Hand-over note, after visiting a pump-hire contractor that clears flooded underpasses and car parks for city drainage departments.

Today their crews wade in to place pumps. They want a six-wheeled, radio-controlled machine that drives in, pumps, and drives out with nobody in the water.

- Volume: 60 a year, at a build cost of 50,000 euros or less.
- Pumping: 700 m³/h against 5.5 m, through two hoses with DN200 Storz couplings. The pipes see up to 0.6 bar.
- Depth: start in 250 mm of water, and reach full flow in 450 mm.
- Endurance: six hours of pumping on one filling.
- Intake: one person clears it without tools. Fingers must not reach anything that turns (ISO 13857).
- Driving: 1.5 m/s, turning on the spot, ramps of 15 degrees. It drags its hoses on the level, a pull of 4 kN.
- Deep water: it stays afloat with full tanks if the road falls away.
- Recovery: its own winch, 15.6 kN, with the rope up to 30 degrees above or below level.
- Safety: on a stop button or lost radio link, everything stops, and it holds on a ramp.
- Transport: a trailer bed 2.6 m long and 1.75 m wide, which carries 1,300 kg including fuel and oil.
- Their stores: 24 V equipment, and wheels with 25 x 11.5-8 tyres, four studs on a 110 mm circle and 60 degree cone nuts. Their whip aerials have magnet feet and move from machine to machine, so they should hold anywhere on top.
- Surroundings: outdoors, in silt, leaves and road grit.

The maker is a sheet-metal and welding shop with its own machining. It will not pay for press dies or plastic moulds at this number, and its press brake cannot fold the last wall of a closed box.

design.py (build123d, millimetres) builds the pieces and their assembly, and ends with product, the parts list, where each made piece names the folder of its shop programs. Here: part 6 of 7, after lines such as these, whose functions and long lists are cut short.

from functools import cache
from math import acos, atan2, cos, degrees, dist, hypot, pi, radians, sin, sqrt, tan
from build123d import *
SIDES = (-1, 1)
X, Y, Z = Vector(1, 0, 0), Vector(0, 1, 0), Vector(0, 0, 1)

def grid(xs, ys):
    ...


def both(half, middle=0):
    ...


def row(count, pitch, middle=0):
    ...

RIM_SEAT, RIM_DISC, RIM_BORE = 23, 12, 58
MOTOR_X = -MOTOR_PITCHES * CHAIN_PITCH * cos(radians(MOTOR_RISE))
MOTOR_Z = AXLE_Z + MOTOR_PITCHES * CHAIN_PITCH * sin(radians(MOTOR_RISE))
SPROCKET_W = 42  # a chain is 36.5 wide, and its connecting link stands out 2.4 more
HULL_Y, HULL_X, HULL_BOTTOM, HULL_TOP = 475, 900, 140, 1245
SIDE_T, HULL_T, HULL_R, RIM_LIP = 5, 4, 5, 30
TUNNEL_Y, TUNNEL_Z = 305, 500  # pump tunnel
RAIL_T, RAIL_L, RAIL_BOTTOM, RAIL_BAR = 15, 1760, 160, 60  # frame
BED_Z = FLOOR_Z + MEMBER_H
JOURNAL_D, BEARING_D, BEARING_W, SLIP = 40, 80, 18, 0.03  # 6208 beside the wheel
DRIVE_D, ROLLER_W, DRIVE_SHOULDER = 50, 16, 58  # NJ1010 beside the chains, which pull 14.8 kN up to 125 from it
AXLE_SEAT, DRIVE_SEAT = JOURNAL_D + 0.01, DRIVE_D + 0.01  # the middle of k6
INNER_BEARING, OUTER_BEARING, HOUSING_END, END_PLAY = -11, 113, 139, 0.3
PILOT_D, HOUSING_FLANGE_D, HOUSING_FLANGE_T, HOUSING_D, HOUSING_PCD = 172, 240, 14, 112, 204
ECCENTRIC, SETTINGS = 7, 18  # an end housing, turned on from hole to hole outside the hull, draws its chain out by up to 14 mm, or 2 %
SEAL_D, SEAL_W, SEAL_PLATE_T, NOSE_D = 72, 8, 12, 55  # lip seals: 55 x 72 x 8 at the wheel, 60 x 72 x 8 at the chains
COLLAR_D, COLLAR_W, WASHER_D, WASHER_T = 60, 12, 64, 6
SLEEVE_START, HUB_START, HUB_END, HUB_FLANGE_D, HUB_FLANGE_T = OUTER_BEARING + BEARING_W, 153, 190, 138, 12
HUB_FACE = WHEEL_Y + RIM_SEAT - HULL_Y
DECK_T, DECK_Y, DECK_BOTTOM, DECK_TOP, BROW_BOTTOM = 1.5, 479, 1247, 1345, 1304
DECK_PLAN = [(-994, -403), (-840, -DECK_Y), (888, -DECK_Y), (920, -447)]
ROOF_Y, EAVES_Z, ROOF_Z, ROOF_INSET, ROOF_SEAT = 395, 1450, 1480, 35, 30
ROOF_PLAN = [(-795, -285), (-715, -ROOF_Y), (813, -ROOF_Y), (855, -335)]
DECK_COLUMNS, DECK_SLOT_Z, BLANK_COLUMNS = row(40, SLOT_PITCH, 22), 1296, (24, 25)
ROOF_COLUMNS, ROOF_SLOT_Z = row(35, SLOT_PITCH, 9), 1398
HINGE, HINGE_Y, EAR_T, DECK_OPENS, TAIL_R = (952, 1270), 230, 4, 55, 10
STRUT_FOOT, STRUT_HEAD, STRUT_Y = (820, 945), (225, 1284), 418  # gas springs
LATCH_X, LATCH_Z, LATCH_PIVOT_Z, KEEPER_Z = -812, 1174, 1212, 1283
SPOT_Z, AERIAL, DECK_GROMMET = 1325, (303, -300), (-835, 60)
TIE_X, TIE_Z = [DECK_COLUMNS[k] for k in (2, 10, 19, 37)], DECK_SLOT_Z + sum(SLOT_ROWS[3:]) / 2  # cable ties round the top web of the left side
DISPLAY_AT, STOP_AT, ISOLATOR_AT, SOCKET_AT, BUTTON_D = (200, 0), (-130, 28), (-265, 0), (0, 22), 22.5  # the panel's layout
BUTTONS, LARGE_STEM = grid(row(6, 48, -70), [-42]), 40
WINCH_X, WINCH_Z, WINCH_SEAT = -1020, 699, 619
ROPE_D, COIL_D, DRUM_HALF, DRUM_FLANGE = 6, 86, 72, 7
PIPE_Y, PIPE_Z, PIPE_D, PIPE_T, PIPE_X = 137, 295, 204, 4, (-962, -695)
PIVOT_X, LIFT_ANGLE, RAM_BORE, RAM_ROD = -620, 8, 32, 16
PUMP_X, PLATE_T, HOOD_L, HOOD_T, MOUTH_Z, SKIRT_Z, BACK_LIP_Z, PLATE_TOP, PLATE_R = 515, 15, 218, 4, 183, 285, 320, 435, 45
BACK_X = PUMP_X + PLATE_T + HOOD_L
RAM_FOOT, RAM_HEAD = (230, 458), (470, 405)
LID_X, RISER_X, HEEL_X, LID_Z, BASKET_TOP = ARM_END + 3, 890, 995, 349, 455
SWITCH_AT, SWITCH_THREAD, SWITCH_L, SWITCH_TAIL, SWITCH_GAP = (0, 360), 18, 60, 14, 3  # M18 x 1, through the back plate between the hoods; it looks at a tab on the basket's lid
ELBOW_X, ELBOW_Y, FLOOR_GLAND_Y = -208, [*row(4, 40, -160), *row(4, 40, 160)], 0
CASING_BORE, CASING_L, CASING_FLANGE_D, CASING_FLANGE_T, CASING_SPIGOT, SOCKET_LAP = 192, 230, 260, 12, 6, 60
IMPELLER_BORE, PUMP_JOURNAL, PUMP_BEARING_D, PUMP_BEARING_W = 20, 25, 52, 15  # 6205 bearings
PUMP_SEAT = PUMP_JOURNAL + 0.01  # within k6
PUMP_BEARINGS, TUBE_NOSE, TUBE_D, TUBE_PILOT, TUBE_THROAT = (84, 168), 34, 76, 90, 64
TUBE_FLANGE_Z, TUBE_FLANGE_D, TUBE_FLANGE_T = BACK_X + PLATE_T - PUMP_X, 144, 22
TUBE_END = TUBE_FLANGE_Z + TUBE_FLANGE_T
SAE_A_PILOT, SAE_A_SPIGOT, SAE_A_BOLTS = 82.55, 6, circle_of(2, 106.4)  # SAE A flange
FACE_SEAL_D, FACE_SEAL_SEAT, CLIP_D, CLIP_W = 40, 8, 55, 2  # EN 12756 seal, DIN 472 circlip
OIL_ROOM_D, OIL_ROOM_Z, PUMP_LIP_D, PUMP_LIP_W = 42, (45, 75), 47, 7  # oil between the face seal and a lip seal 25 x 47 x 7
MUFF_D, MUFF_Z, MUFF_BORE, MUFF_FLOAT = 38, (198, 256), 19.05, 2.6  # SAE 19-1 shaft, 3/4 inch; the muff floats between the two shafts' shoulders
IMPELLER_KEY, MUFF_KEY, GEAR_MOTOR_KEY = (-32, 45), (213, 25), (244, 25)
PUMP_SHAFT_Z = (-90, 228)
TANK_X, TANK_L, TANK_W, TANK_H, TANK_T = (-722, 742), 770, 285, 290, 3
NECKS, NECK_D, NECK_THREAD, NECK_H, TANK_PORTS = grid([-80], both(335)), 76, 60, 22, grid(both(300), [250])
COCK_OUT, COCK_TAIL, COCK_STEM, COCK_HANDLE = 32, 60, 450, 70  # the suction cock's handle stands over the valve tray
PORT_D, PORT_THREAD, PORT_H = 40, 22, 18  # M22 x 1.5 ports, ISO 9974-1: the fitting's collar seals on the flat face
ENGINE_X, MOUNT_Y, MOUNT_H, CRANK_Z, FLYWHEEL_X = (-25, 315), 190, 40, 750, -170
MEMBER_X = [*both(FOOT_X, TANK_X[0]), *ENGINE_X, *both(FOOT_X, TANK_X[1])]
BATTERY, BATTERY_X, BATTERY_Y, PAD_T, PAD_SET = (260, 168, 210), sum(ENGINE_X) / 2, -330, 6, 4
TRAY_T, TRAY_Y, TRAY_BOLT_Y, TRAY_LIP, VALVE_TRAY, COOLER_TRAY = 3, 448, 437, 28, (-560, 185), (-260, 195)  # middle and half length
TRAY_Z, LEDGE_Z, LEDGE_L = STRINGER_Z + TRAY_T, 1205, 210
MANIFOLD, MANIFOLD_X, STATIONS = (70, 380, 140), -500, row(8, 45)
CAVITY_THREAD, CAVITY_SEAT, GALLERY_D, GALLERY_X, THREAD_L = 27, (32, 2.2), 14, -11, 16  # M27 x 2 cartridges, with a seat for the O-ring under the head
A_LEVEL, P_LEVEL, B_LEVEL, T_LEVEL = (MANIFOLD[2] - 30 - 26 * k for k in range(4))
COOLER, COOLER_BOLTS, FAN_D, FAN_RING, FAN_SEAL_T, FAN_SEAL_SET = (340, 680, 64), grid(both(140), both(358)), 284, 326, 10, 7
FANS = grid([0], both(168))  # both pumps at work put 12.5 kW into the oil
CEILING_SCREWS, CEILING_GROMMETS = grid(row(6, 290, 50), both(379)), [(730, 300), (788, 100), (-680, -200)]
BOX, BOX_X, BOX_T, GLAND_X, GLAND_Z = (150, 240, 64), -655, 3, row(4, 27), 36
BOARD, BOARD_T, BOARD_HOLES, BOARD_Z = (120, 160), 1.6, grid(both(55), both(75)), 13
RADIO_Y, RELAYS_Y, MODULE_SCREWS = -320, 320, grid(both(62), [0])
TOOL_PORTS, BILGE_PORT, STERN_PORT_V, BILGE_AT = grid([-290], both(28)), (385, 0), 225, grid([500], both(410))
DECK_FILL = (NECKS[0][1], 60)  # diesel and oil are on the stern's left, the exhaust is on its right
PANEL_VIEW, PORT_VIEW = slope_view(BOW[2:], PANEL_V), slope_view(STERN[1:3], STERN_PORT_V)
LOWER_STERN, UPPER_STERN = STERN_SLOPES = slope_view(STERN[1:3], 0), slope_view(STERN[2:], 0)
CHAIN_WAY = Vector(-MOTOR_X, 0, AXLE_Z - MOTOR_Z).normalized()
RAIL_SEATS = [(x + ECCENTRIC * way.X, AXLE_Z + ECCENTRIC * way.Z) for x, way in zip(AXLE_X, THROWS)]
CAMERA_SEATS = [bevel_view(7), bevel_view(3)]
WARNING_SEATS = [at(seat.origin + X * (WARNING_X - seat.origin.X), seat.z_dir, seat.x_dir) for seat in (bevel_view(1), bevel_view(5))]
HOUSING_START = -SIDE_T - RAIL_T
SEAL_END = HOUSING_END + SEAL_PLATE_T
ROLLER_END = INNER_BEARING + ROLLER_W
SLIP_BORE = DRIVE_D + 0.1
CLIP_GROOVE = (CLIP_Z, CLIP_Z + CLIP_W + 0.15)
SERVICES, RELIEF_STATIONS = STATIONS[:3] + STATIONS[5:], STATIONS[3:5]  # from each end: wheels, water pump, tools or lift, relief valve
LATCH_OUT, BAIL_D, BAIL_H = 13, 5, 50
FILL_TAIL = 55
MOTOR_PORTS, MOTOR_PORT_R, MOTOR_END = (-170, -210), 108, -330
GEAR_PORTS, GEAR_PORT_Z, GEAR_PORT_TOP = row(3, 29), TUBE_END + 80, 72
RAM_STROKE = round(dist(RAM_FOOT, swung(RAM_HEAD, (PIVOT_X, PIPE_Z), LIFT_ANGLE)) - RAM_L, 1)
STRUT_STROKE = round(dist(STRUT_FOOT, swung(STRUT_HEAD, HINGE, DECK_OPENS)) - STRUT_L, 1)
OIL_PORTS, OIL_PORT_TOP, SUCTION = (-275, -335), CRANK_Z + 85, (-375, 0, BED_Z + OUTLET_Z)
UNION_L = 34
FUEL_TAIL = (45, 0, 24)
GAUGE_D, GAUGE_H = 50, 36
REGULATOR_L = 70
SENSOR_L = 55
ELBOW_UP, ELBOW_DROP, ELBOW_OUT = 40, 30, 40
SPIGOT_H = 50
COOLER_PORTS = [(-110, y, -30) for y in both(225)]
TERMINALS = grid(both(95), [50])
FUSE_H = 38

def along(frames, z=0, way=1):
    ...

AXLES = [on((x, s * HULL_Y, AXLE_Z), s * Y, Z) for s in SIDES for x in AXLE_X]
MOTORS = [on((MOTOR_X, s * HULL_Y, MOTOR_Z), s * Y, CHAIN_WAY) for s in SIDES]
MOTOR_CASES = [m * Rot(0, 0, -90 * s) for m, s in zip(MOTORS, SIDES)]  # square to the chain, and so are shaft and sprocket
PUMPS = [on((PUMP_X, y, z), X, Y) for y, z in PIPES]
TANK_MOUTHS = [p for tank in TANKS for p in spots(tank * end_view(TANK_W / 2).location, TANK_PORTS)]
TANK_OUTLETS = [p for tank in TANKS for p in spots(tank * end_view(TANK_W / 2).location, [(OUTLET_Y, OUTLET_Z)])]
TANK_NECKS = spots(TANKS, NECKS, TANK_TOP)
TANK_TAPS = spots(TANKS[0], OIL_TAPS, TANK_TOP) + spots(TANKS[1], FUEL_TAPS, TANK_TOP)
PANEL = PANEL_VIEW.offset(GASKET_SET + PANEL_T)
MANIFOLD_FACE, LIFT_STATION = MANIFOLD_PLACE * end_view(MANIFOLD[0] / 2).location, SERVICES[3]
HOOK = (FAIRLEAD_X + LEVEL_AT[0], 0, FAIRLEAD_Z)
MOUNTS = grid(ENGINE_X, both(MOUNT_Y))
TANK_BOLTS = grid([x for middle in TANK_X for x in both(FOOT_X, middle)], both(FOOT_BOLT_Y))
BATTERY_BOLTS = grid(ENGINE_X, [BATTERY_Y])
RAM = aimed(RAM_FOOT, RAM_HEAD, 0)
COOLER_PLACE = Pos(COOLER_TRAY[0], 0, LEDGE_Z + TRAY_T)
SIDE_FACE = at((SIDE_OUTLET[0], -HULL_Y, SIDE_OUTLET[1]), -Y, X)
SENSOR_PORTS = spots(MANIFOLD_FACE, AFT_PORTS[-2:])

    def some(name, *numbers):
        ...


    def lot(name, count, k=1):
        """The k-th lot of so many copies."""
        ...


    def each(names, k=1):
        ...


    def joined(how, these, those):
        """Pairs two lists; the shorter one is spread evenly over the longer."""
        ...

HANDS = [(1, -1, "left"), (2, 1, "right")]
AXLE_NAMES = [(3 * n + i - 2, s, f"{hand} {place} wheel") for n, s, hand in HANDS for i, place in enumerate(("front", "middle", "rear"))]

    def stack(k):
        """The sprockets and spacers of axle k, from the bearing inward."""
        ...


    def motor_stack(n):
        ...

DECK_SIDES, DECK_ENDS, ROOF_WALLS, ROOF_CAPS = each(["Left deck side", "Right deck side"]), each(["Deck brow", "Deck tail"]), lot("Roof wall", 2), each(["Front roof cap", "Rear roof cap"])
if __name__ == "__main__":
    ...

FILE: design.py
    bodies = {
        "hull": some("Hull floor"),
        **{name: each(["Axle shaft", "Wheel hub", "Hub washer", "Castle nut", "Split pin", "Rim", "Tyre", "Seal sleeve", "Sleeve O-ring", "Thrust collar", "End washer", "End bolt, thread lock"], k)
           + each(["Axle bearing inner ring", "Roller bearing inner ring"], k) + lot("Wheel stud", 4, k) + lot("Wheel nut", 4, k) + stack(k) for k, s, name in AXLE_NAMES},
        **{f"{hand} motor": some("Drive motor shaft", n) + motor_stack(n) for n, s, hand in HANDS},
        "cradle": each(["Pump plate", "Back plate", "Ram clevis", "Intake screen", "Screen lid", "Switch tab", "Basket switch, thread lock"]) + each(["Clevis pin", "Pin clip"], 2) + lot("Casing bolt, thread lock", 12) + lot("Tube bolt, thread lock", 8)
                  + [c for name in ("Intake hood", "Screen side", "Cradle arm", "Pump pillar", "Clevis screw, thread lock", "Pivot bush", "Pump casing", "Bearing tube", "Circlip", "Face seal seat", "Pump motor", "Pump motor O-ring", "Swivel ball") for c in lot(name, 2)]
                  + [c for name in ("Cradle skid", "Pipe hanger", "Swing pipe", "Pump hose", "Basket peg, thread lock", "Basket plunger, thread lock") for c in lot(name, 2)] + lot("Pump lip seal", 2) + lot("Check plug", 6)
                  + [c for name in ("Hose clamp", "Pump bearing outer ring", "Pump motor screw, thread lock", "Pillar washer", "Pillar bolt, thread lock") for c in lot(name, 4)] + lot("Block washer", 8) + lot("Block bolt, thread lock", 8),
        **{f"{hand} impeller": each(["Pump shaft", "Face seal head", "Impeller", "Impeller key", "Impeller washer", "Impeller nut", "Muff coupling", "Pump motor shaft"], n) + lot("Pump bearing inner ring", 2, n) + lot("Coupling key", 2, n) for n, s, hand in HANDS},
        "lift barrel": some("Lift cylinder barrel"), "lift rod": some("Lift cylinder rod"), "winch drum": some("Winch drum"), "hook": some("Hook"),
        "deck": DECK_SIDES + DECK_ENDS + ROOF_WALLS + ROOF_CAPS + each(["Roof", "Spot lamp", "Spot lens", "Spot lamp nut", "Aerial", "Front camera", "Rear camera", "Deck ceiling"]) + lot("Cable tie", 4) + lot("Hinge ear", 4) + lot("Keeper nut", 4)
                + lot("Latch screw, thread lock", 4, 2) + lot("Roof screw, thread lock", 8) + some("Shoulder screw, thread lock", 2, 4) + lot("Ceiling clinch nut", 12) + lot("Ceiling screw, thread lock", 12) + lot("Grommet", 5)
                + [c for name in ("Deck long bar", "Deck cross bar", "Deck sill", "Deck seal", "Fan seal", "Strut tab", "Latch keeper", "Warning lamp", "Warning lens") for c in lot(name, 2)],
        **{f"{hand} {body}": some(name, n) for n, s, hand in HANDS for body, name in (("strut tube", "Gas spring tube"), ("strut rod", "Gas spring rod"), ("latch", "Latch bail"))},
    }

    FLOOR, HULL_SIDES, HULL_ENDS, TUBS = some("Hull floor"), each(["Left hull side", "Right hull side"]), each(["Bow plate", "Stern plate"]), lot("Tank tub", 2)
    FACES, BANDS, STEPS = (each([f"Left {name}", f"Right {name}"]) for name in ("float face", "float band", "step bevel"))
    LIDS = each(["Tank lid", "Fuel tank lid"])
    welds = [(HULL_SIDES + HULL_ENDS + lot("Cross member", 6) + some("Hitch backer") + [c for name in ("Ram lug", "Ram beam", "Pivot boss", "Pivot doubler") for c in lot(name, 2)], FLOOR),
             (lot("Pivot boss", 2), lot("Pivot doubler", 2)), *((lot("Ram beam", 2), some("Cross member", k)) for k in (3, 4)), (lot("Jack lug", 2), lot("Motor plate", 2)),
             (lot("Shelf gusset", 2), some("Winch shelf")), (lot("Shelf gusset", 2) + some("Winch shelf"), some("Shelf back")), (lot("Shelf bolt", 8), lot("Stud plate", 4)),
             *((HULL_SIDES, [end]) for end in HULL_ENDS), *((lot(name, 2), HULL_SIDES) for name in ("Axle rail", "Stringer", "Cooler ledge", "Rim angle")),
             *((lot("Axle rail", 2), [member]) for member in lot("Cross member", 6)), (lot("Motor bracket", 2), lot("Axle rail", 2)), (lot("Port boss", 2), HULL_ENDS[1:]),
             (each(["Bow doubler", "Hitch backer"]), HULL_ENDS[:1]), *((lot("Bow knee", 5), some(name)) for name in ("Bow plate", "Bow doubler", "Hull floor", "Cross member")), (lot("Lifting eye", 4), HULL_ENDS), (lot("Hinge lug", 4), HULL_ENDS[1:]), (lot("Strut lug", 2), lot("Stringer", 2)),
             (each(["Bow plate", "Hitch backer", "Hull floor"]), some("Tunnel knee")),
             (FACES, BANDS), (STEPS, FACES), (STEPS, BANDS), (lot("Float back", 2), BANDS), (lot("Float back", 2), FACES), (lot("Float rib", 4), BANDS), (lot("Float rib", 4), FACES), (lot("Float nut rail", 4), lot("Float back", 2)),
             *((lot(f"{end} hatch hood", 2), lot(f"{end} hatch frame", 2)) for end in ("Front", "Rear")),
             *((DECK_SIDES, [end]) for end in DECK_ENDS), *((ROOF_WALLS, [cap]) for cap in ROOF_CAPS), (ROOF_WALLS + ROOF_CAPS, some("Roof")), (ROOF_WALLS, DECK_SIDES), (ROOF_CAPS, DECK_ENDS),
             (lot("Deck long bar", 2), DECK_SIDES), (lot("Deck sill", 2), DECK_SIDES), (lot("Deck cross bar", 2), DECK_ENDS), (lot("Hinge ear", 4), DECK_ENDS[1:]), (lot("Strut tab", 2), lot("Deck long bar", 2)),
             *((lot("Swing pipe", 2) + lot("Cradle arm", 2), [hanger]) for hanger in lot("Pipe hanger", 2)),
             (lot("Screen side", 2) + some("Screen lid"), some("Intake screen")), (lot("Screen side", 2), some("Screen lid")), (some("Switch tab"), some("Screen lid")),
             (lot("Pipe flange", 2), lot("Discharge pipe", 2)), (lot("Hose coupling", 2), lot("Discharge pipe", 2)),
             (lot("Tank front", 2), TUBS), (LIDS, TUBS), (LIDS, lot("Tank front", 2)), (lot("Tank baffle", 4), TUBS), (lot("Tank foot", 4), TUBS), (lot("Tank neck", 4), LIDS),
             (some("Port boss", *range(3, 7)), lot("Tank front", 2)), (lot("Outlet boss", 2), lot("Tank front", 2)), (some("Port boss", 7, 8, 9), LIDS),
             (each(["Duct front", "Duct floor", "Duct frame"]), some("Air duct")), (each(["Duct front", "Duct frame"]), some("Duct floor")), (some("Exhaust flange"), some("Tail pipe"))]
    BED_NUTS = [(f"Bed clinch nut-{k + 1}", f"Cross member-{MEMBER_X.index(x) + 1}") for k, (x, y) in enumerate(TANK_BOLTS + BATTERY_BOLTS + MOUNTS)]
    TRAY_NUTS = {f"{name}-{n}": some("Tray clinch nut", first + n, first + n + 2) for name, first in (("Stringer", 0), ("Cooler ledge", 4)) for n, s, hand in HANDS}
    presses = [*(([nut], [member]) for nut, member in BED_NUTS), *((nuts, [angle]) for angle, nuts in TRAY_NUTS.items()), (lot("Latch clinch nut", 4), HULL_SIDES), (lot("Panel clinch nut", 10), HULL_ENDS[:1]), (lot("Hatch stud", 12), BANDS), (lot("Hatch stud", 12, 2), BANDS),
               (lot("Ceiling clinch nut", 12), DECK_SIDES * 6), (lot("Module clinch nut", 8), some("Valve tray")), (lot("Duct clinch nut", 11), some("Duct frame")), (lot("Pump lip seal", 2), lot("Bearing tube", 2)),
               (lot("Bow clinch nut", 8), HULL_ENDS[:1]), (lot("Exhaust clinch nut", 4), HULL_ENDS[1:]), (lot("Bracket clinch nut", 8), lot("Motor bracket", 2)), (lot("Wheel stud", 24), lot("Wheel hub", 6)), (lot("Inner lip seal", 6), lot("Axle housing", 6)),
               *((lot(f"{kind} bearing inner ring", 6), lot("Axle shaft", 6)) for kind in ("Axle", "Roller")), (lot("Lip seal", 6), lot("Seal plate", 6)), (lot("Pivot bush", 2), lot("Cradle arm", 2)),
               (lot("Pump bearing inner ring", 4), lot("Pump shaft", 2)), (lot("Face seal seat", 2), lot("Bearing tube", 2)), (lot("Face seal head", 2), lot("Pump shaft", 2))]
    # Each bilge pump clips into a strainer base, and only that base is bonded to the floor
    joins = [*(j for pair in welds for j in joined("weld", *pair)), *(j for pair in presses for j in joined("press", *pair)),
             *joined("glue", lot("Deck seal", 2), lot("Deck sill", 2)), ["Battery pad-1", "Battery strap-1", "glue"], *joined("glue", lot("Bilge pump", 2), FLOOR), *joined("glue", lot("Loom saddle", 6), HULL_SIDES),
             ["Aerial-1", "Roof-1", "magnet"], *joined("snap", lot("Pin clip", 4), lot("Clevis pin", 4)), ["Terminal fuse-1", "Battery-1", "clamp"], *joined("tie", lot("Cable tie", 4), DECK_SIDES[:1]),
             *joined("clamp", each(["Silencer", "Tail pipe"]), lot("Exhaust clamp", 2)), *joined("clamp", lot("Exhaust clamp", 2), some("Exhaust bellows")), *joined("glue", lot("Fan seal", 2), some("Deck ceiling")), ["Duct seal-1", "Duct front-1", "glue"],
             *joined("clamp", lot("Hose clamp", 4), lot("Pump hose", 2)), *(pair for spigot in ("Swing pipe", "Pump casing") for pair in joined("clamp", lot("Pump hose", 2), lot(spigot, 2))), *joined("glue", lot("Stud plate", 4), some("Bow doubler")),
             *joined("glue", lot("Intake hood", 2), some("Pump plate"))]

    # ------------------------------------------------------------ Joints and drives
    def hinge(name, parent, body, origin, axis=Y, **more):
        return {"name": name, "type": "hinge", "on": parent, "moves": body, "at": list(origin), "axis": list(axis), **more}

    def telescope(name, tube, rod, foot, head, y, stroke):
        """A cylinder that swings on the hull."""
        origin = (foot[0], y, foot[1])
        way = (Vector(head[0], y, head[1]) - Vector(origin)).normalized()
        return [hinge(f"{name} swing", "hull", tube, origin), {**hinge(name, tube, rod, origin, way, range=[0, stroke]), "type": "slide"}]

    BAIL_OPENS = 90
    joints = [
        *(hinge(name, "hull", name, axle.position) for (k, s, name), axle in zip(AXLE_NAMES, AXLES)),
        *(hinge(f"{hand} motor", "hull", f"{hand} motor", motor.position) for (n, s, hand), motor in zip(HANDS, MOTORS)),
        hinge("intake lift", "hull", "cradle", (PIVOT_X, 0, PIPE_Z), range=[0, LIFT_ANGLE]),
        *telescope("lift cylinder", "lift barrel", "lift rod", RAM_FOOT, RAM_HEAD, 0, RAM_STROKE),
        *(hinge(f"{hand} impeller", "cradle", f"{hand} impeller", pump.position, X) for (n, s, hand), pump in zip(HANDS, PUMPS)),
        hinge("winch", "hull", "winch drum", (WINCH_X, 0, WINCH_Z)),
        hinge("hook", "hull", "hook", HOOK, X, slack=True),
        *(hinge(f"{hand} latch", "hull", f"{hand} latch", (LATCH_X, s * (HULL_Y + LATCH_OUT), LATCH_PIVOT_Z), -s * X, range=[0, BAIL_OPENS], holds_by=each(["Latch bail", "Latch keeper"], n)) for n, s, hand in HANDS),
        hinge("deck", "hull", "deck", (HINGE[0], 0, HINGE[1]), range=[0, DECK_OPENS], after={f"{hand} latch": BAIL_OPENS for n, s, hand in HANDS}, holds_by=each(["Gas spring tube", "Gas spring rod"])),
        *(j for n, s, hand in HANDS for j in telescope(f"{hand} strut", f"{hand} strut tube", f"{hand} strut rod", STRUT_FOOT, STRUT_HEAD, s * STRUT_Y, STRUT_STROKE)),
    ]
    loops = [{"between": ["lift rod", "cradle"], "at": [RAM_HEAD[0], 0, RAM_HEAD[1]], "axis": list(Y)},
             *({"between": [f"{hand} strut rod", "deck"], "at": [STRUT_HEAD[0], s * STRUT_Y, STRUT_HEAD[1]], "axis": list(Y)} for n, s, hand in HANDS)]
    couples = [{"follows": f"{hand} {follower}", "drive": f"{hand} middle wheel", "between": [sprocket, stack(3 * n - 1)[lane]], "belt": belt} for n, s, hand in HANDS for lane, (follower, sprocket, belt) in enumerate((
        ("motor", motor_stack(n)[0], f"Motor chain-{n}"), ("front wheel", stack(3 * n - 2)[1], f"Axle chain-{2 * n - 1}"), ("rear wheel", stack(3 * n)[2], f"Axle chain-{2 * n}")))]
    drives = [*({"joint": f"{hand} middle wheel", "by": each(["Drive motor", "Drive motor shaft"], n), "rated": 1080, "peak": 1280, "speed": 360, "brake": True} for n, s, hand in HANDS),
              *({"joint": f"{hand} impeller", "by": each(["Pump motor", "Pump motor shaft"], n), "rated": 45, "peak": 50, "speed": 12000} for n, s, hand in HANDS),
              {"joint": "lift cylinder", "by": each(["Lift cylinder barrel", "Lift cylinder rod"]), "rated": 5000, "peak": 7000, "speed": 16, "brake": True},
              {"joint": "winch", "by": each(["Winch frame", "Winch drum"]), "rated": 280, "peak": 560, "speed": 106, "brake": True}]

    # ------------------------------------------------------------ Order of assembly
    def put(names, way=Z, travel=60):
        return {"put": names, "from": list(way), "travel": travel}

    def thread_in(names, *moves):
        return {"put": names, "path": [list(move) for move in moves]}

    def group(name, first, *steps):
        return {"group": name, "steps": [{"put": first}, *steps]}

    def fit(name, way, travel, first, *steps):
        """Builds a group aside and puts it in."""
        return [group(name, first, *steps), put([f"@{name}"], way, travel)]

    def hull_side(n, s, hand):
        inward = -s * Y
        return [group(f"{hand} motor bracket", some("Motor bracket", n), put(lot("Bracket clinch nut", 4, n), s * Y, 30)),
                *fit(f"{hand} side", s * Y, 600, [HULL_SIDES[n - 1]], put(some("Axle rail", n), inward, 150), put(each(["Stringer", "Cooler ledge", "Rim angle"], n) + lot("Latch clinch nut", 2, n), inward, 150),
                     put([f"@{hand} motor bracket"], inward), put(some("Strut lug", n)), put(TRAY_NUTS[f"Stringer-{n}"] + TRAY_NUTS[f"Cooler ledge-{n}"], -Z, 20))]

    def side_float(n, s, hand):
        hatches = [(end, n + 2 * k) for k, end in enumerate(("Front", "Rear"))]
        return [group(f"{hand} float back", some("Float back", n), put(lot("Float nut rail", 2, n), s * Y)),
                *fit(f"{hand} float", s * Y, 100, [BANDS[n - 1]], put(lot("Hatch stud", 6, n) + lot("Hatch stud", 6, n + 2), -Z, 30), put([FACES[n - 1]], s * Y, 320), put([STEPS[n - 1]], s * Y),
                     put(lot("Float rib", 2, n), -s * Y, 320), put([f"@{hand} float back"], -s * Y), put(some("Drain bung", n), -Z)),
                put(lot("Float bolt seal", 6, n), -s * Y, 90), put(lot("Float bolt, thread lock", 6, n), -s * Y, 90),
                *(step for end, k in hatches for step in (put(some(f"{end} hatch gasket", n)), *fit(f"{hand} {end.lower()} hatch", Z, 60, some(f"{end} hatch frame", n), put(some(f"{end} hatch hood", n)), put(some("Breather", k), -Z, 30)),
                                                          put(lot("Wing nut", 6, k))))]

    def bearing(kind, k):
        return each([f"{kind} bearing inner ring", f"{kind} bearing outer ring"], k)

    def axle(k, s, name):
        out, back = s * Y, -s * Y
        return [group(f"{name} shaft", some("Axle shaft", k), put(bearing("Roller", k), back, 170), put(bearing("Axle", k), out, 120)),
                group(f"{name} seal", some("Seal plate", k), put(some("Lip seal", k), out), put(some("Seal plate O-ring", k), back)),
                group(f"{name} sleeve", some("Seal sleeve", k), put(some("Sleeve O-ring", k), back)),
                group(f"{name} hub", some("Wheel hub", k), put(lot("Wheel stud", 4, k), back)),
                *fit(f"{name} axle", out, 200, some("Axle housing", k), put(some("Inner lip seal", k), back, 30), put([f"@{name} shaft"], out, 310), put([f"@{name} seal"], out, 100), put(lot("Seal plate screw, thread lock", 4, k), out),
                     put([f"@{name} sleeve"], out, 100), put([f"@{name} hub"], out, 100), put(some("Hub washer", k), out), put(some("Castle nut", k), out), put(some("Split pin", k), Z, 100),
                     put(some("Housing O-ring", k), back, 160), *(put([piece], back, 140) for piece in some("Thrust collar", k) + stack(k) + each(["End washer", "End bolt, thread lock"], k))),
                put(lot("Housing bolt seal", 6, k), out), put(lot("Housing bolt, thread lock", 6, k), out)]

    def drive_motor(n, s, hand):
        return [group(f"{hand} jack screw", some("Jack screw", n), put(some("Jack screw lock nut", n), CHAIN_WAY, 40)),
                group(f"{hand} motor plate", some("Motor plate", n), put(some("Jack lug", n), -CHAIN_WAY), put([f"@{hand} jack screw"], -CHAIN_WAY)),
                thread_in([f"@{hand} motor plate"], -s * Y * 25, Z * 800), put(lot("Motor washer", 4, n), -s * Y, 310), put(lot("Slide bolt, thread lock", 4, n), -s * Y, 310),
                group(f"{hand} drive motor", each(["Drive motor", "Drive motor shaft"], n), *(put([piece], s * Y) for piece in motor_stack(n))),
                thread_in([f"@{hand} drive motor"], -s * Y * 110, Z * 800), put(lot("Motor bolt, thread lock", 4, n), -s * Y, 310),
                *({"put": [loop], "in_place": "threaded"} for loop in some("Motor chain", n) + lot("Axle chain", 2, n))]

    def pump(n, s, hand):
        return [group(f"{hand} pump shaft", some("Pump shaft", n), put(bearing("Pump", 2 * n - 1), -X, 180), put(bearing("Pump", 2 * n), X, 80), put(some("Coupling key", 2 * n - 1), Y)),
                group(f"{hand} pump motor", each(["Pump motor", "Pump motor shaft"], n), put(some("Coupling key", 2 * n), Y, 80)),
                group(f"{hand} bearing tube", some("Bearing tube", n), put(some("Face seal seat", n), -X), put(some("Pump lip seal", n), X, 210), put([f"@{hand} pump shaft"], X, 370), put(some("Circlip", n), X, 100), put(some("Muff coupling", n), X, 100),
                      put(some("Pump motor O-ring", n), X), put(some("Face seal head", n), -X, 140), put(some("Impeller key", n), Y), put(some("Check plug", 3 * n - 2, 3 * n), -Z, 50), put(some("Check plug", 3 * n - 1), Z, 50))]

    def tank(n, way):
        return [group(f"tank lid {n}", [LIDS[n - 1]], put(lot("Tank neck", 2, n) + (some("Port boss", 7, 8) if n == 1 else some("Port boss", 9)))),
                group(f"tank {n}", some("Tank tub", n), put(lot("Tank baffle", 2, n), Z, 300), put(some("Tank front", n), way), put(lot("Port boss", 2, n + 1) + some("Outlet boss", n), way), put(lot("Tank foot", 2, n), -Z), put([f"@tank lid {n}"]),
                      put(some("Hose union", 14, 15) if n == 1 else some("Hose union", 16) + some("Sump plug") + some("Screw plug", 2), way),
                      put(each(["Filler cap", "Return filter", "Oil drain coupler", "Oil level sensor"] if n == 1 else ["Fill spigot", "Fuel level sensor", "Fuel union"]), Z, 320), *[put(some("Suction union"), way)] * (n == 1)),
                thread_in([f"@tank {n}"], Z * 210, way * 90, Z * 540)]

    PANEL_OUT, PORT_OUT, FILL_OUT = PANEL_VIEW.z_dir, PORT_VIEW.z_dir, UPPER_STERN.z_dir
    # Hull, floats, cradle, outlets, shelf and deck are each painted after their last weld, with nothing on them but clinch nuts and studs
    order = [
        *(group(f"bed {member}", [member], thread_in([nut for nut, owner in BED_NUTS if owner == member], -Z * 10, X * 50)) for member in lot("Cross member", 6)),
        {"put": FLOOR}, *(step for n, s, hand in HANDS for step in (put(some("Pivot doubler", n), -s * Y), put(some("Pivot boss", n), s * Y, 200))),
        put([f"@bed {member}" for member in lot("Cross member", 6)]), put(lot("Ram beam", 2), Z, 70), put(lot("Ram lug", 2), -Z, 380),
        *(step for hand in HANDS for step in hull_side(*hand)),
        *fit("bow", -X, 200, HULL_ENDS[:1], put(each(["Bow doubler", "Hitch backer"]), X), put(lot("Bow knee", 5), X), put(lot("Lifting eye", 2), PANEL_OUT), put(lot("Panel clinch nut", 10), -PANEL_OUT, 30), put(lot("Bow clinch nut", 8), X, 30)),
        put(some("Tunnel knee"), -Z, 380),
        *fit("stern", X, 200, HULL_ENDS[1:], put(lot("Lifting eye", 2, 2) + lot("Hinge lug", 4) + lot("Port boss", 2), X), put(lot("Exhaust clinch nut", 4), -FILL_OUT, 30)),
        *(step for hand in HANDS for step in side_float(*hand)),
        put(lot("Bulkhead elbow", 8) + some("Floor gland"), -Z, 80), put(some("Bulkhead nut", *range(13, 22))), put(some("Screw plug", 3, 4), X),
        *(step for n, s, hand in HANDS for step in (thread_in(some("Bilge pump", n), Z * 380, -s * Y * 60, Z * 800), put(lot("Loom saddle", 3, n), -s * Y))),
        *(step for wheel in AXLE_NAMES for step in axle(*wheel)),
        *(step for hand in HANDS for step in drive_motor(*hand)),

        put(each(["Lift cylinder barrel", "Lift cylinder rod"]), -Z, 100), put(some("Clevis pin"), -Y), put(some("Pin clip"), -X, 30),
        *(step for hand in HANDS for step in pump(*hand)),
        group("basket", some("Intake screen"), put(some("Screen lid")), put(some("Switch tab")), *(put(some("Screen side", n), s * Y) for n, s, hand in HANDS)),
        group("swing pipes", some("Pipe hanger"), put(lot("Swing pipe", 2), X, 100), put(some("Pipe hanger", 2), X, 280)),
        *(group(f"{hand} pump hose", some("Pump hose", n), put(some("Hose clamp", 2 * n - 1), -X), put(some("Hose clamp", 2 * n), X)) for n, s, hand in HANDS),
        group("pump block", some("Pump plate"), put(some("Ram clevis"), -X), put(lot("Clevis screw, thread lock", 2), -X, 90), put(lot("Pump pillar", 2) + lot("Intake hood", 2), X), put(some("Back plate"), X), put(some("Basket switch, thread lock"), X, 100),
              *(put(lot(name, 2, n), s * X) for name in ("Pillar washer", "Pillar bolt, thread lock") for n, s, hand in HANDS)),
        *fit("cradle", -Z, 400, some("Cradle arm"), put(["@swing pipes"], Y), put(some("Cradle arm", 2), Y), *(put(some("Pivot bush", n), s * Y) for n, s, hand in HANDS), put(["@pump block"], X, 330),
             *(put(lot(name, count, n), way * s * Y) for name, count, way in (("Cradle skid", 1, 1), ("Block washer", 4, 1), ("Block bolt, thread lock", 4, 1), ("Basket peg, thread lock", 1, -1)) for n, s, hand in HANDS),
             thread_in(["@left pump hose", "@right pump hose"], X * (SOCKET_LAP + 5), -Z * 300),
             put(["@left bearing tube", "@right bearing tube"], X, 340), put(lot("Tube bolt, thread lock", 8), X), put(["@left pump motor", "@right pump motor"], X), put(lot("Pump motor screw, thread lock", 4), X, 120),
             put(lot("Impeller", 2), -X, 100), put(lot("Impeller washer", 2), -X), put(lot("Impeller nut", 2), -X),
             {**thread_in(lot("Pump casing", 2), -X * 98, -Z * 300), "aside": {name: list(-X * 165) for name in lot("Pump hose", 2) + lot("Hose clamp", 4)}},
             thread_in(some("Casing bolt, thread lock", 2, 3, 8, 9), -X * 50, Z * 200), thread_in(some("Casing bolt, thread lock", 1, 4, 5, 6, 7, 10, 11, 12), -X * 50, -Z * 200),
             put(["@basket"], X, 480), *(put(some("Basket plunger, thread lock", n), s * Y, 30) for n, s, hand in HANDS)),
        put(lot("Pivot shim", 2), -Z, 200),
        *(put(some("Pivot pin, thread lock", n), -s * Y) for n, s, hand in HANDS), thread_in(some("Clevis pin", 2), -Y * 60, Z * 72, X * 600), put(some("Pin clip", 2), -X, 30),
        *(thread_in(each(["Swivel socket", "Swivel ball"], n), -X * (SOCKET_LAP + 5), -Z * 300) for n, s, hand in HANDS),
        put(some("Tow jaw"), -X), put(lot("Hitch bolt", 4), -X), put(lot("Bow nut", 4), X, 30),
        *(group(f"{hand} outlet", some("Discharge pipe", n), put(some("Pipe flange", n), -X, 80), put(some("Hose coupling", n), -X)) for n, s, hand in HANDS),
        put(["@left outlet", "@right outlet"], -X, 300), put(lot("Bow washer", 8), -X), put(lot("Bow bolt, thread lock", 8), -X),
        group("fairlead", some("Fairlead plate"), put(some("Roller fairlead") + lot("Upright fairlead roller", 2) + lot("Level fairlead roller", 2), -X), put(lot("Fairlead bolt", 2), -X), put(lot("Fairlead nut", 2), X, 30)),
        *(group(f"studs {k}", some("Stud plate", k), put(lot("Shelf bolt", 2, k), X)) for k in range(1, 5)), thread_in([f"@studs {k}" for k in range(1, 5)], X * 240, Z * 700),
        *fit("shelf", -X, 100, some("Winch shelf"), put(some("Shelf back"), X), put(lot("Shelf gusset", 2), -Z, 100)), put(lot("Shelf washer", 8), -X, 230), put(lot("Shelf nut", 8), -X, 230),
        put(["@fairlead"]), thread_in(each(["Winch frame", "Winch drum"]), Z * 5, -Y * 560), put(lot("Winch bolt, thread lock", 4), -Z), put(some("Hook"), -X),

        *tank(1, X), *tank(2, -X), put(some("Battery tray"), Z, 700), put(some("Battery"), Z, 700),
        *fit("battery strap", Z, 700, some("Battery strap"), put(some("Battery pad"), -Z, 240)), thread_in(lot("Bed bolt, thread lock", 4), Z * 380, X * 40), put(some("Bed bolt, thread lock", *range(5, 11))),
        put(lot("Tool coupler", 2) + some("Bilge outlet", 2), PORT_OUT), put(some("Bulkhead nut", 9, 10, 11), -PORT_OUT, 40), put(some("Bilge outlet"), -Y), thread_in(some("Bulkhead nut", 12), Y * 60, -X * 120, Z * 200),
        put(some("Deck fill"), FILL_OUT), thread_in(some("Large bulkhead nut", 3), -FILL_OUT * 70, -X * 100, Z * 300),
        group("duct frame", some("Duct frame"), put(lot("Duct clinch nut", 9), -PORT_OUT, 30), put(some("Duct clinch nut", 10, 11), -FILL_OUT, 30)),
        group("air duct", some("Air duct"), put(some("Duct floor"), -Z), put(["@duct frame"], X), put(some("Duct front"), -X), put(some("Duct seal"), -X), put(some("Duct gasket"), X)),
        thread_in(["@air duct"], -X * 130, Z * 500), put(lot("Duct screw, thread lock", 9), PORT_OUT), put(some("Duct screw, thread lock", 10, 11), FILL_OUT),
        put(lot("Engine mount", 4)),
        group("bellows", some("Exhaust bellows"), *(put(some("Exhaust clamp", n), s * X) for n, s, hand in HANDS)),
        group("engine", each(["Engine", "Radiator", "Silencer", "Air cleaner"]), put(some("Oil pump"), -X), put(lot("Oil pump bolt, thread lock", 2), -X), put(["@bellows"], X, 80)),
        thread_in(["@engine"], Z * 30, -X * 15, Z * 720),
        thread_in(lot("Engine nut", 2), Z * 30, -X * 160), thread_in(lot("Engine nut", 2, 2), Z * 30, X * 88),
        group("control box", some("Control box"), put(some("Controller board"), Z, 70), put(lot("Board screw, thread lock", 4), Z, 70), *(put(lot("Cable gland", 4, n), s * Y, 30) for n, s, hand in HANDS), put(some("Control box lid")), put(lot("Lid screw", 4))),
        *fit("valve tray", Z, 360, some("Valve tray"), put(lot("Module clinch nut", 8), -Z, 30), put(some("Valve manifold")), put(lot("Manifold bolt, thread lock", 4), -Z), put(lot("Solenoid valve", 6) + lot("Relief valve", 2), Z, 120), put(lot("Hose union", 10) + lot("Flow regulator", 2) + lot("Oil sensor", 2), X),
             put(some("Hose union", 11, 13), -Y), put(some("Hose union", 12) + some("Screw plug"), Y), put(["@control box"] + each(["Radio receiver", "Relay and fuse box"])), put(lot("Module screw, thread lock", 8), Z, 90)),
        put(lot("Tray bolt, thread lock", 4)),
        *fit("cooler tray", Z, 100, some("Cooler tray"), put(some("Oil cooler")), put(lot("Cooler bolt", 4), Z, 140), put(lot("Cooler nut", 4), -Z)), put(lot("Tray bolt, thread lock", 4, 2)),
        put(some("Exhaust gasket"), FILL_OUT), *fit("tail pipe", X, 200, some("Tail pipe"), put(some("Exhaust flange"), -X, 200)), put(lot("Exhaust bolt, thread lock", 4), FILL_OUT, 30),
        put(some("Panel gasket"), PANEL_OUT),
        *fit("panel", PANEL_OUT, 80, some("Control panel"), put(each(["Display", "Emergency stop button", "Battery isolator", "Winch socket"]) + lot("Push button", 6), PANEL_OUT), put(lot("Bulkhead nut", 8) + lot("Large bulkhead nut", 2), -PANEL_OUT)),
        put(lot("Panel screw, thread lock", 10), PANEL_OUT), thread_in(some("Terminal fuse"), Z * 110, -Y * 110, Z * 500),
        *(step for k, s, name in AXLE_NAMES for step in (put(each(["Rim", "Tyre"], k), s * Y, 300), put(lot("Wheel nut", 4, k), s * Y, 120))),

        put(each(["Gas spring tube", "Gas spring rod"], 1), Z, 350), put(each(["Gas spring tube", "Gas spring rod"], 2), Z, 350),
        *(put(some("Shoulder screw, thread lock", 2 * n - 1), -s * Y, 40) for n, s, hand in HANDS),
        group("roof", some("Roof"), put(ROOF_WALLS, -Z), *(put([cap], s * X) for cap, s in zip(ROOF_CAPS, SIDES))),
        group("ceiling", some("Deck ceiling"), put(some("Grommet", 3, 4, 5) + lot("Fan seal", 2), -Z, 30)),
        *fit("deck", Z, 150, DECK_ENDS[:1], *(put([side], s * Y) for side, s in zip(DECK_SIDES, SIDES)), put(DECK_ENDS[1:], X), put(lot("Deck long bar", 2), -Z, 110), put(lot("Deck cross bar", 2), -Z, 110), put(lot("Strut tab", 2) + lot("Deck sill", 2), -Z), put(lot("Hinge ear", 4), X),
             put(lot("Ceiling clinch nut", 12), Z, 30), put(["@roof"]), put(some("Grommet"), Z, 30), put(some("Grommet", 2), X, 30), put(some("Aerial")),
             *(step for k, seat in enumerate(CAMERA_SEATS + WARNING_SEATS) for step in (
                 put(some(("Front camera", "Rear camera")[k]) if k < 2 else each(["Warning lamp", "Warning lens"], k - 1), seat.z_dir), thread_in(lot("Roof screw, thread lock", 2, k + 1), seat.z_dir * -70, -Z * 220))),
             put(lot("Deck seal", 2), -Z), put(["@ceiling"], -Z, 110), put(lot("Ceiling screw, thread lock", 12), -Z, 110),
             put(each(["Spot lamp", "Spot lens"]), -X), put(some("Spot lamp nut"), X, 30), {"put": lot("Cable tie", 4), "in_place": "tied"},
             *(step for n, s, hand in HANDS for step in (put(some("Latch keeper", n), s * Y), put(lot("Latch screw, thread lock", 2, n + 2), s * Y), put(lot("Keeper nut", 2, n), -s * Y, 40)))),
        *(step for n, s, hand in HANDS for step in (put(some("Clevis pin", n + 2), s * Y), put(some("Pin clip", n + 2), Z, 30), put(some("Shoulder screw, thread lock", 2 * n), -s * Y, 40),
                                                    put(each(["Toggle latch", "Latch bail"], n), s * Y), put(lot("Latch screw, thread lock", 2, n), s * Y))),
    ]

    def lead(d, *stops, finish="black rubber"):
        """Runs from corner to corner, with bends of three diameters; a name gives the body that carries the points after it."""
        body, points = "hull", []
        for stop in stops:
            body, points = (stop, points) if isinstance(stop, str) else (body, points + [(body, Vector(stop))])
        ways = [(b - a).normalized() for (_, a), (_, b) in zip(points, points[1:])]
        through = [(*points[0], ways[0])]
        for (body, corner), a, b in zip(points[1:], ways, ways[1:]):
            reach = 3.1 * d * tan(radians(a.get_angle(b)) / 2)
            through += [(body, corner - a * reach, a), (body, corner + b * reach, b)] if reach > 0.5 else [(body, corner, a)]
        return {"d": d, "finish": finish, "through": [[body, [round(v, 1) for v in p], [round(v, 3) for v in way]] for body, p, way in [*through, (*points[-1], ways[-1])]]}

    def behind(frame, point, *depths):
        return [frame.from_local_coords((*point, -depth)) for depth in depths]

    HOSE, RETURN, A_Z, B_Z, P_Z, T_Z = 20, 25, *(TRAY_Z + z for z in (A_LEVEL, B_LEVEL, P_LEVEL, T_LEVEL))
    UNION_X, GALLERY_Y, ELBOW_TOP, LEG = MANIFOLD_X + MANIFOLD[0] / 2 + UNION_L, MANIFOLD[1] / 2 + UNION_L, TUNNEL_Z + ELBOW_UP, (ELBOW_X + ELBOW_OUT, TUNNEL_Z - ELBOW_DROP)
    TANK_UNIONS = [p.position for p in along(TANK_MOUTHS, PORT_H + UNION_L)]
    OIL_OUT, FUEL_OUT, GAUGE_OUT = ((port * Pos(0, 0, PORT_H) * Pos(p)).position for port, p in ((TANK_OUTLETS[0], (-COCK_TAIL, 0, COCK_OUT)), (TANK_TAPS[2], FUEL_TAIL), (TANK_TAPS[1], (GAUGE_D / 2 - 6, 0, GAUGE_H))))
    GALLERY_AT = MANIFOLD_X + GALLERY_X
    COOLER_IN, COOLER_OUT = ((COOLER_PLACE * Pos(p)).position for p in COOLER_PORTS)
    FILTER, SPIGOT = (TANK_NECKS[0] * Pos(0, 62, NECK_H + 50)).position, TANK_NECKS[3].position + Z * (NECK_H + SPIGOT_H)

    def on_ram(*points):
        return [(RAM * Pos(p)).position for p in points]

    def service(y, z):
        return (UNION_X, y, z), (UNION_X + 80, y, z)

    def down_to_elbow(y, z):
        return (ELBOW_X, y, z), (ELBOW_X, y, ELBOW_TOP)

    def drive_hose(s, z, port, out):
        mouth, knee = ((MOTOR_CASES[s > 0] * Pos(r, 0, port)).position for r in (MOTOR_PORT_R, MOTOR_PORT_R + out))
        return lead(HOSE, *service(s * SERVICES[-1], z), (knee.X, knee.Y, z), knee, mouth)

    def pump_hose(y, port):
        """Lies in waves under the tunnel's roof: 80 mm of slack, of which the lowered cradle takes 45."""
        x, top, z, wave = PUMP_X + GEAR_PORT_Z, PIPE_Z + GEAR_PORT_TOP, LEG[1], 55 * y / abs(y)
        return lead(HOSE, (LEG[0], y, z), (-115, y, z), (-30, y + wave, z), (120, y - wave, z), "cradle", (270, y + wave, z), (400, y, z), (BACK_X - 80, y, z), (x, port, z), (x, port, top))

    def tool_hose(z, port, rise, high):
        """Over the other services, and aft along the engine's cold side."""
        y, low = SERVICES[2], behind(PORT_VIEW, port, 120, 40)
        return lead(HOSE, (UNION_X, y, z), (rise, y, z), (rise + 80, y - 15, high), (-160, port[0], high), (-10, port[0], low[0].Z - 45), (650, port[0], low[0].Z - 45), *low)

    def bilge_hose(s, pump, *rest):
        return lead(19, (*pump, HULL_BOTTOM + HULL_T + 130), (*pump, 380), (TANK_X[1], s * 404, 480), (TANK_X[1], s * 404, 620), (850, s * 404, 760), (850, s * 404, 880), *rest, finish="light grey plastic")

    # Oil, 2 x 47 L/min at up to 190 bar: tank, suction cock, each pump section to its own pressure gallery, valves, motors, tank gallery, cooler, filter, tank. The pump motors' case drains go straight to the tank.
    # A section with no work to do runs back through its open relief valve. The lift gets 0.8 L/min, 5 s down and 4 s up, and gives way at 30 bar when the skids meet the road.
    hoses = [
        lead(42, SUCTION, (OIL_OUT.X, 0, OIL_OUT.Z), OIL_OUT),
        *(lead(HOSE, (x, 0, OIL_PORT_TOP), (x, 0, 900), (-275, s * 300, 900), (-370, s * 310, P_Z), (GALLERY_AT, s * 310, P_Z), (GALLERY_AT, s * GALLERY_Y, P_Z)) for x, s in zip(OIL_PORTS, SIDES)),
        *(drive_hose(s, *line) for s in SIDES for line in zip((A_Z, B_Z), MOTOR_PORTS, (165, 110))),
        *(lead(HOSE, *service(s * SERVICES[-2], z), *down_to_elbow(s * y, z)) for s in SIDES for z, y in zip((A_Z, B_Z), ELBOW_Y[5:])),
        *(lead(12, (UNION_X - UNION_L + REGULATOR_L, LIFT_STATION, z), service(LIFT_STATION, z)[1], *down_to_elbow(s * ELBOW_Y[4], z)) for z, s in zip((B_Z, A_Z), SIDES)),
        *(lead(HOSE, *down_to_elbow(s * ELBOW_Y[-1], union.Z)[::-1], (-400, union.Y, union.Z), union) for s, union in zip(SIDES, TANK_UNIONS)),
        *(pump_hose(s * y, s * (PIPE_Y + port)) for s in SIDES for y, port in zip(ELBOW_Y[5:], GEAR_PORTS)),
        *(lead(12, (LEG[0], s * ELBOW_Y[4], LEG[1]), (-130, s * ELBOW_Y[4], LEG[1]), (-40, s * 42, LEG[1]), (100, s * 42, 425), "lift barrel", *on_ram((0, s * 40, 20), (0, s * 40, 80))) for s in SIDES),
        tool_hose(A_Z, TOOL_PORTS[1], -385, 1100), tool_hose(B_Z, TOOL_PORTS[0], -330, 1056),
        lead(RETURN, (GALLERY_AT, -GALLERY_Y, T_Z), (GALLERY_AT, -385, T_Z), (COOLER_IN.X, -385, 1100), COOLER_IN - Z * 78, COOLER_IN),
        lead(RETURN, COOLER_OUT, COOLER_OUT - Z * 78, (-520, 225, 1085), (-700, 120, 1020), (FILTER.X, 20, FILTER.Z), FILTER),
        lead(46, *behind(UPPER_STERN, DECK_FILL, FILL_TAIL, (UPPER_STERN.from_local_coords(DECK_FILL).X - SPIGOT.X) / FILL_OUT.X), SPIGOT),
        lead(10, FUEL_OUT, (385, FUEL_OUT.Y, FUEL_OUT.Z), (385, -160, FUEL_OUT.Z), (280, -160, FUEL_OUT.Z)),
        lead(10, TANK_UNIONS[2], (330, TANK_UNIONS[2].Y, TANK_UNIONS[2].Z), (330, 125, TANK_UNIONS[2].Z)),
        bilge_hose(-1, BILGE_AT[0], *behind(SIDE_FACE, (0, -150), 100), *behind(SIDE_FACE, (0, 0), 100, 40)), bilge_hose(1, BILGE_AT[1], *behind(PORT_VIEW, BILGE_PORT, 146, 40)),
    ]

    def relay(i, j, z):
        """Rises from a terminal of the relay and fuse box to height z."""
        x, y = row(4, 22, BOX_X)[i], row(4, 25, RELAYS_Y)[j]
        return (x, y, TRAY_Z + 70), (x, y, z)

    def gland(s, k, y):
        """From a plug on the board through its gland, out to y."""
        x, plug = BOX_X + GLAND_X[k], TRAY_Z + BOARD_Z + (17.5 if (s, k) == (1, 0) else 14.5)  # the supply's plug is the tall one
        return (x, s * (BOARD[1] / 2 - 8), plug), (x, s * (BOARD[1] / 2 + 4), plug), (x, s * (BOX[1] / 2 - 16), TRAY_Z + GLAND_Z), (x, s * y, TRAY_Z + GLAND_Z)

    def coil_link(a, b):
        """The valve loom from one coil to the next, each at (y, z)."""
        out = COIL_X - 30
        return lead(7, (COIL_X, *a), (out, *a), (out, *b), (COIL_X, *b))

    def to_deck(k):
        """Aft along the left wall, and in a loop past the hinge."""
        z = 1140 + 10 * k
        return (-560, -445, z), (825 - 10 * k, -445, z), (825 - 10 * k, -310, 1236), (825 - 10 * k, -150, 1236), "deck", (895 - 10 * k, 150, 1300), (895 - 10 * k, 300 - 10 * k, 1300), (780 + 8 * k, 300 - 10 * k, 1300)

    def from_radio(k):
        x, y = BOX_X + 25 * (2 - k), RADIO_Y - 40
        return (x, y, TRAY_Z + 45), (x, y, 1000), (x, -420, 1020), (x, -420, 1140 + 10 * k), *to_deck(k)

    def through_ceiling(k, *heights):
        return [(*CEILING_GROMMETS[k], z) for z in heights]

    def lamp_lead(k, u):
        return behind(WARNING_SEATS[k], (0, u), 0, 45)

    def camera_lead(k):
        side = CAMERA_SEATS[k].from_local_coords((0, 0, 18))
        return side + Y * 55, side + Y * 20

    PLUS, MINUS = ((BATTERY_X + x, BATTERY_Y + y, BED_Z + TRAY_T + BATTERY[2] + h) for (x, y), h in zip(TERMINALS, (FUSE_H, 18)))
    (BILGE_X, BILGE_Y), BILGE_TOP, COIL_X, RED = BILGE_AT[1], HULL_BOTTOM + HULL_T + 105, MANIFOLD_X - 20.5, "#b02018 plastic"
    SLOT_IN = (DECK_COLUMNS[27], DECK_SLOT_Z)
    CONTROLS, COIL_Z = [DISPLAY_AT, *BUTTONS[::-1]], [TRAY_Z + MANIFOLD[2] + z for z in (78, 33)]
    ENCODER_Y, MOTOR_TOP, TIE_Y, WINCH_LEAD = HULL_Y + MOTOR_END - 8, PIPE_Z + 50, DECK_T + 3.1 - DECK_Y, 19

    # Rails. Battery: 24 V 45 Ah with the engine's 55 A alternator, through the 150 A fuse on its post and the isolator; the engine block is its return.
    #   Starter 24 V 90 A: its own contactor, 25 mm2 cable. Winch 24 V, 46 A rated and 90 A at full pull: a 100 A fuse, its own contactor, and a 19 mm cable of 2 x 16 mm2 with six wires for encoder and contactor.
    #   Drives, 24 V 10 A, through the emergency stop, the receiver's stop relay and the basket's safety relay in series: coils of those contactors, the engine's fuel solenoid and the board's fourteen valve drivers.
    #   When either stop is pressed, the radio link is lost or the basket leaves its place, the relief valves open, the others centre, the brakes close and the engine stops, whatever the controller does.
    #   Logic, 24 V 4 A: controller, radio, display, cameras, lamps. Fans 2 x 5 A and bilge pumps 2 x 1.3 A: relays in the fuse box.
    # Drive motors, pump motors, lift cylinder and tool ports: one proportional valve each, with two 0.75 A coils. Relief valves: one such coil each, which sets its pump section's pressure.
    # Each of these fourteen coils has a current-controlled driver of its own, and a wire in the valve loom, which also carries two feeds from the drives' rail. The brakes are released by oil pressure.
    # Encoders of motors and cylinder, oil sensors, engine, display, buttons and radio: CAN, on the sensor, panel and radio looms. Fuel level: analogue input through the fuse box.
    # The basket's switch has two wires of its own in the sensor loom, which run on to the safety relay in the fuse box.
    # Oil level: CAN, at the end of the panel loom; when 8 litres are lost, the controller opens the relief valves and stops the engine.
    cables = hoses + [
        lead(10, PLUS, (*PLUS[:2], 860), (-100, -350, 860), (-100, -350, 1040), (-745, -350, 1040), *behind(PANEL, (ISOLATOR_AT[0] + 9, 0), 170, 40), finish=RED),
        lead(10, *behind(PANEL, (ISOLATOR_AT[0] - 9, 0), 40, 150), *relay(0, 0, 1030)[::-1], finish=RED),
        lead(10, MINUS, (*MINUS[:2], 860), (330, -220, 810), (330, -125, 810)),
        lead(10, *relay(3, 3, 1030), (-90, 370, 1030), (-90, 370, 868), (-90, 185, 868), (-20, 185, 868), finish=RED),
        lead(10, *relay(2, 3, 1048), (-60, 388, 1048), (-60, 388, CRANK_Z), (-100, 300, CRANK_Z), (-100, 175, CRANK_Z)),
        lead(9, *relay(1, 3, 1066), (-30, 402, 1066), (200, 395, 950), (310, 395, 950), (310, 245, 950)),
        lead(WINCH_LEAD, *relay(0, 1, 1125), (-690, 110, 1125), *behind(PANEL, SOCKET_AT, 140, 40)),
        lead(WINCH_LEAD, *behind(PANEL, SOCKET_AT, -40, -110), (-1022, 0, 1095), (WINCH_X + 10, 0, 880), (WINCH_X + 10, 0, WINCH_Z + 104)),
        lead(7, *behind(PANEL, STOP_AT, 40, 120), (-740, 332, 1100), *relay(0, 2, 1050)[::-1]),
        lead(7, *relay(1, 0, 1002), (relay(1, 0, 0)[0][0], RADIO_Y + 30, 1002), (relay(1, 0, 0)[0][0], RADIO_Y + 30, TRAY_Z + 45)),
        *(lead(8, *gland(1, k, RELAYS_Y - 55)) for k in (0, 1)), lead(8, *gland(-1, 1, -RADIO_Y - 55)),
        lead(8, *gland(1, 2, 225), (BOX_X + GLAND_X[2], 225, COIL_Z[0]), (-570, SERVICES[-1], COIL_Z[0]), (COIL_X, SERVICES[-1], COIL_Z[0])),
        *(coil_link((a, z), (b, z)) for a, b, z in zip(STATIONS, STATIONS[1:], COIL_Z * 4)),
        *(coil_link(*grid([y], COIL_Z)) for y in both(SERVICES[-1])),
        *(lead(7, *gland(s, 3, 185), (BOX_X + GLAND_X[3], s * 235, 1025), (-355, s * 235, 1025), (-355, s * 235, 770), (-355, s * 90, 770), (MOTOR_X, s * 90, MOTOR_Z), (MOTOR_X, s * (HULL_Y + MOTOR_END - 16), MOTOR_Z)) for s in SIDES),
        lead(7, (MOTOR_X + 8, -ENCODER_Y, MOTOR_Z), (-290, -ENCODER_Y, MOTOR_Z), (-255, -50, 615), (ELBOW_X, FLOOR_GLAND_Y, 590), (ELBOW_X, FLOOR_GLAND_Y, 440), (-20, FLOOR_GLAND_Y, 440), (100, FLOOR_GLAND_Y, 385),
             "lift barrel", *on_ram((50, -30, 40), (50, -35, 110), (15, -35, 110))),
        lead(7, (MOTOR_X + 8, ENCODER_Y, MOTOR_Z), (-290, ENCODER_Y, MOTOR_Z), (-235, 76, 690), (FLYWHEEL_X, 76, 690)),
        lead(6, (MOTOR_X - 8, ENCODER_Y, MOTOR_Z), (-430, ENCODER_Y, MOTOR_Z), (-430, 80, 800), (-375, 30, 875), (-368, RELIEF_STATIONS[1], P_Z), SENSOR_PORTS[1].position + X * SENSOR_L),
        lead(5, *(port.position + X * (SENSOR_L + out) for port, s in zip(SENSOR_PORTS, SIDES) for out in (0, 20)[::-s])),
        lead(5, GAUGE_OUT, GAUGE_OUT + Z * 80, *behind(PANEL, (BUTTONS[0][0] - 4, BUTTONS[0][1]), 100, 40)),
        lead(7, "lift barrel", *on_ram((0, 48, 135), (0, 105, 135), (-15, 115, 185)), "cradle", (470, 70, 460), (760, 70, 460), (812, 112, 400), (812, 112, MOTOR_TOP)),
        lead(7, "cradle", (828, 112, MOTOR_TOP), (828, 112, 385), (828, -112, 385), (828, -112, MOTOR_TOP)),
        lead(5, "cradle", (LID_X - SWITCH_GAP - SWITCH_L, *SWITCH_AT), (670, *SWITCH_AT), (670, 0, 448), (780, 0, 448), (812, -112, 400), (812, -112, MOTOR_TOP)),
        lead(7, *gland(-1, 0, 200), (BOX_X + GLAND_X[0], -200, 1080), *behind(PANEL, (DISPLAY_AT[0] + 4, 0), 140, 40)),
        *(lead(5, *behind(PANEL, (a[0] - 4, a[1]), 40, 65), *behind(PANEL, (b[0] + 4, b[1]), 65, 40)) for a, b in zip(CONTROLS, CONTROLS[1:])),
        *(lead(6, *relay(i, 2, 1180), (x, 260, 1300), (x, y, 1300), (COOLER_TRAY[0] - FAN_D / 2 - 4, y, 1300)) for i, x, (_, y) in zip((2, 3), (-505, -490), FANS)),
        lead(5, *relay(3, 1, 1020), (-540, 455, 1020), (660, 455, 1020), (740, 455, 1060), (740, 335, 1060), TANK_NECKS[2].position + Z * 100, TANK_NECKS[2].position + Z * (NECK_H + 14)),
        lead(6, *relay(3, 0, 1002), (-520, 435, 1002), (430, 435, 1000), (BILGE_X - 16, 400, 1000), (BILGE_X - 16, 400, 450), (BILGE_X - 16, BILGE_Y, 330), (BILGE_X - 16, BILGE_Y, BILGE_TOP)),
        lead(6, *(p for s in SIDES for p in [(BILGE_X, s * (BILGE_Y - 16), BILGE_TOP), (BILGE_X, s * (BILGE_Y - 20), 300), (560, s * 390, 420), (560, s * 335, 530)][::-s])),
        lead(6, *gland(-1, 2, 215), (BOX_X + GLAND_X[2], -215, 1140), *to_deck(0), *through_ceiling(0, 1300, 1420), (100, 320, 1420), *lamp_lead(1, -3.5)[::-1]),
        lead(6, "deck", *lamp_lead(1, 3.5), *lamp_lead(0, 3.5)[::-1]),
        lead(6, "deck", *lamp_lead(0, -3.5), *through_ceiling(2, 1400, 1305), (-900, 0, 1305), (-940, 0, SPOT_Z), (DECK_PLAN[0][0] + 14, 0, SPOT_Z)),
        lead(6, *from_radio(1), *through_ceiling(1, 1300, ROOF_SLOT_Z), (800, 0, ROOF_SLOT_Z), (895, 0, ROOF_SLOT_Z), (885, 55, 1470), *camera_lead(1)),
        lead(6, *from_radio(2), (796, -455, 1300), (770, TIE_Y, TIE_Z), (-715, TIE_Y, TIE_Z), (-745, -455, 1295), (-745, DECK_GROMMET[1], 1295), (*DECK_GROMMET, 1295), (*DECK_GROMMET, DECK_TOP + 14),
             (ROOF_PLAN[0][0] - 4, DECK_GROMMET[1], DECK_TOP + 24), (ROOF_PLAN[0][0] - 4, DECK_GROMMET[1], 1458), *camera_lead(0)),
        lead(3, *from_radio(3), (806, -440, 1288), (SLOT_IN[0], -440, SLOT_IN[1]), (SLOT_IN[0], -DECK_Y - 14, SLOT_IN[1]),
             (316, -DECK_Y - 8, DECK_TOP + 6), (335, -445, 1368), (380, -ROOF_Y - 9, 1425), (372, 2 - ROOF_Y, 1466), (335, -355, ROOF_Z + 6), (AERIAL[0], AERIAL[1] - 15, ROOF_Z + 3)),
        lead(ROPE_D, (WINCH_X - 10, 0, WINCH_Z - COIL_D / 2), "hook", HOOK, finish="steel"),
    ]

    # ------------------------------------------------------------ Fits: seats, pilots and bores, and the shoulders that leave each shaft 0.15 to 0.7 of end play and the muff 1 mm or more
    def fits(datum, rounds, shoulders=(), lengths=()):
        """Round faces as (diameter, z, fit, roughness), with the x of an eccentric one's axis; faces as (diameter, z): shoulders lie within 0.05 of the datum's, lengths within 0.1."""
        point = lambda d, z, x=0: [x, d / 2, z]
        return {"general": "ISO 2768-mK", "datums": [point(*datum), point(*rounds[0][:2])],
                "features": [{"at": point(d, z, *x), "size": size, "ra": ra} for d, z, size, ra, *x in rounds] + [{"at": point(*p), "place": band} for faces, band in ((shoulders, 0.05), (lengths, 0.1)) for p in faces]}

    def seats(datum, centres):
        """Pilot bores that are milled in one set-up."""
        return {"general": "ISO 2768-mK", "datums": [datum, centres[0]], "features": [{"at": centre, "size": "H9", "ra": 3.2} for centre in centres]}

    tolerances = {
        "Axle shaft": fits((DRIVE_D + 4, ROLLER_END), [(DRIVE_SEAT, ROLLER_END - ROLLER_W / 2, "js6", 0.4), (AXLE_SEAT, OUTER_BEARING + BEARING_W / 2, "js6", 0.4)], [(44, OUTER_BEARING)]),
        "Axle housing": fits((HOUSING_D - 8, HOUSING_END), [(BEARING_D, OUTER_BEARING, "H7", 0.8), (SEAL_D, HOUSING_START + SEAL_W / 2, "H8", 1.6), (PILOT_D - 0.1, HOUSING_START / 2, "h8", 1.6, ECCENTRIC)], [(BEARING_D - 4, INNER_BEARING)]),
        "Axle rail": seats([0, 0, RAIL_BOTTOM + 10], [[x, RAIL_T / 2, z] for x, z in RAIL_SEATS]),
        "Seal plate": fits((HOUSING_D - 8, HOUSING_END), [(BEARING_D - 0.1, HOUSING_END - 4, "h8", 1.6), (SEAL_D, SEAL_END - SEAL_W / 2, "H8", 1.6)], [(BEARING_D - 6, SLEEVE_START + END_PLAY)]),

        "Seal sleeve": fits((NOSE_D - 6, SLEEVE_START), [(JOURNAL_D + 0.06, SEAL_END - SEAL_W, "H7", 0.8), (NOSE_D, SEAL_END - SEAL_W, "h9", 0.4)], lengths=[(NOSE_D - 6, HUB_START)]),
        "Thrust collar": fits((COLLAR_D - 5, COLLAR_W), [(SLIP_BORE, COLLAR_W / 2, "H7", 0.8), (COLLAR_D, COLLAR_W / 2, "h9", 0.4)], lengths=[(COLLAR_D - 5, 0)]),
        "Chain spacer": fits((COLLAR_D - 5, SPROCKET_W / 2), [(SLIP_BORE, 0, "H9", 3.2)], lengths=[(COLLAR_D - 5, -SPROCKET_W / 2)]),
        "Wheel hub": fits((HUB_FLANGE_D - 10, HUB_FACE), [(RIM_BORE - 0.2, HUB_FACE + 4, "h9", 3.2)], lengths=[(NOSE_D - 6, HUB_START), (NOSE_D - 6, HUB_END)]),
        "Pump shaft": fits((28, PUMP_BEARINGS[0] + PUMP_BEARING_W), [*((PUMP_SEAT, z + PUMP_BEARING_W / 2, "js6", 0.4) for z in PUMP_BEARINGS), (IMPELLER_BORE - SLIP, IMPELLER_KEY[0], "js7", 0.8), (MUFF_BORE - SLIP, MUFF_KEY[0], "js7", 0.8)],
                           [(28, PUMP_BEARINGS[1])], [(22, 0), (22, MUFF_Z[0]), (12, PUMP_SHAFT_Z[1])]),
        "Bearing tube": fits((50, PUMP_BEARINGS[0]), [(PUMP_BEARING_D, PUMP_BEARINGS[1], "H7", 0.8), (FACE_SEAL_D, TUBE_NOSE + FACE_SEAL_SEAT / 2, "H8", 1.6), (PUMP_LIP_D, OIL_ROOM_Z[1] + PUMP_LIP_W / 2, "H8", 1.6),
                                                      (SAE_A_PILOT + 0.05, TUBE_END - SAE_A_SPIGOT / 2, "JS8", 1.6), (TUBE_PILOT - 0.1, TUBE_FLANGE_Z - 5, "h8", 1.6)], [(CLIP_D - 1, CLIP_GROOVE[1])], [(TUBE_FLANGE_D - 20, TUBE_END)]),
        "Muff coupling": fits((MUFF_D - 6, MUFF_Z[0]), [(MUFF_BORE, sum(MUFF_Z) / 2, "H7", 1.6)], lengths=[(MUFF_D - 6, MUFF_Z[1])]),
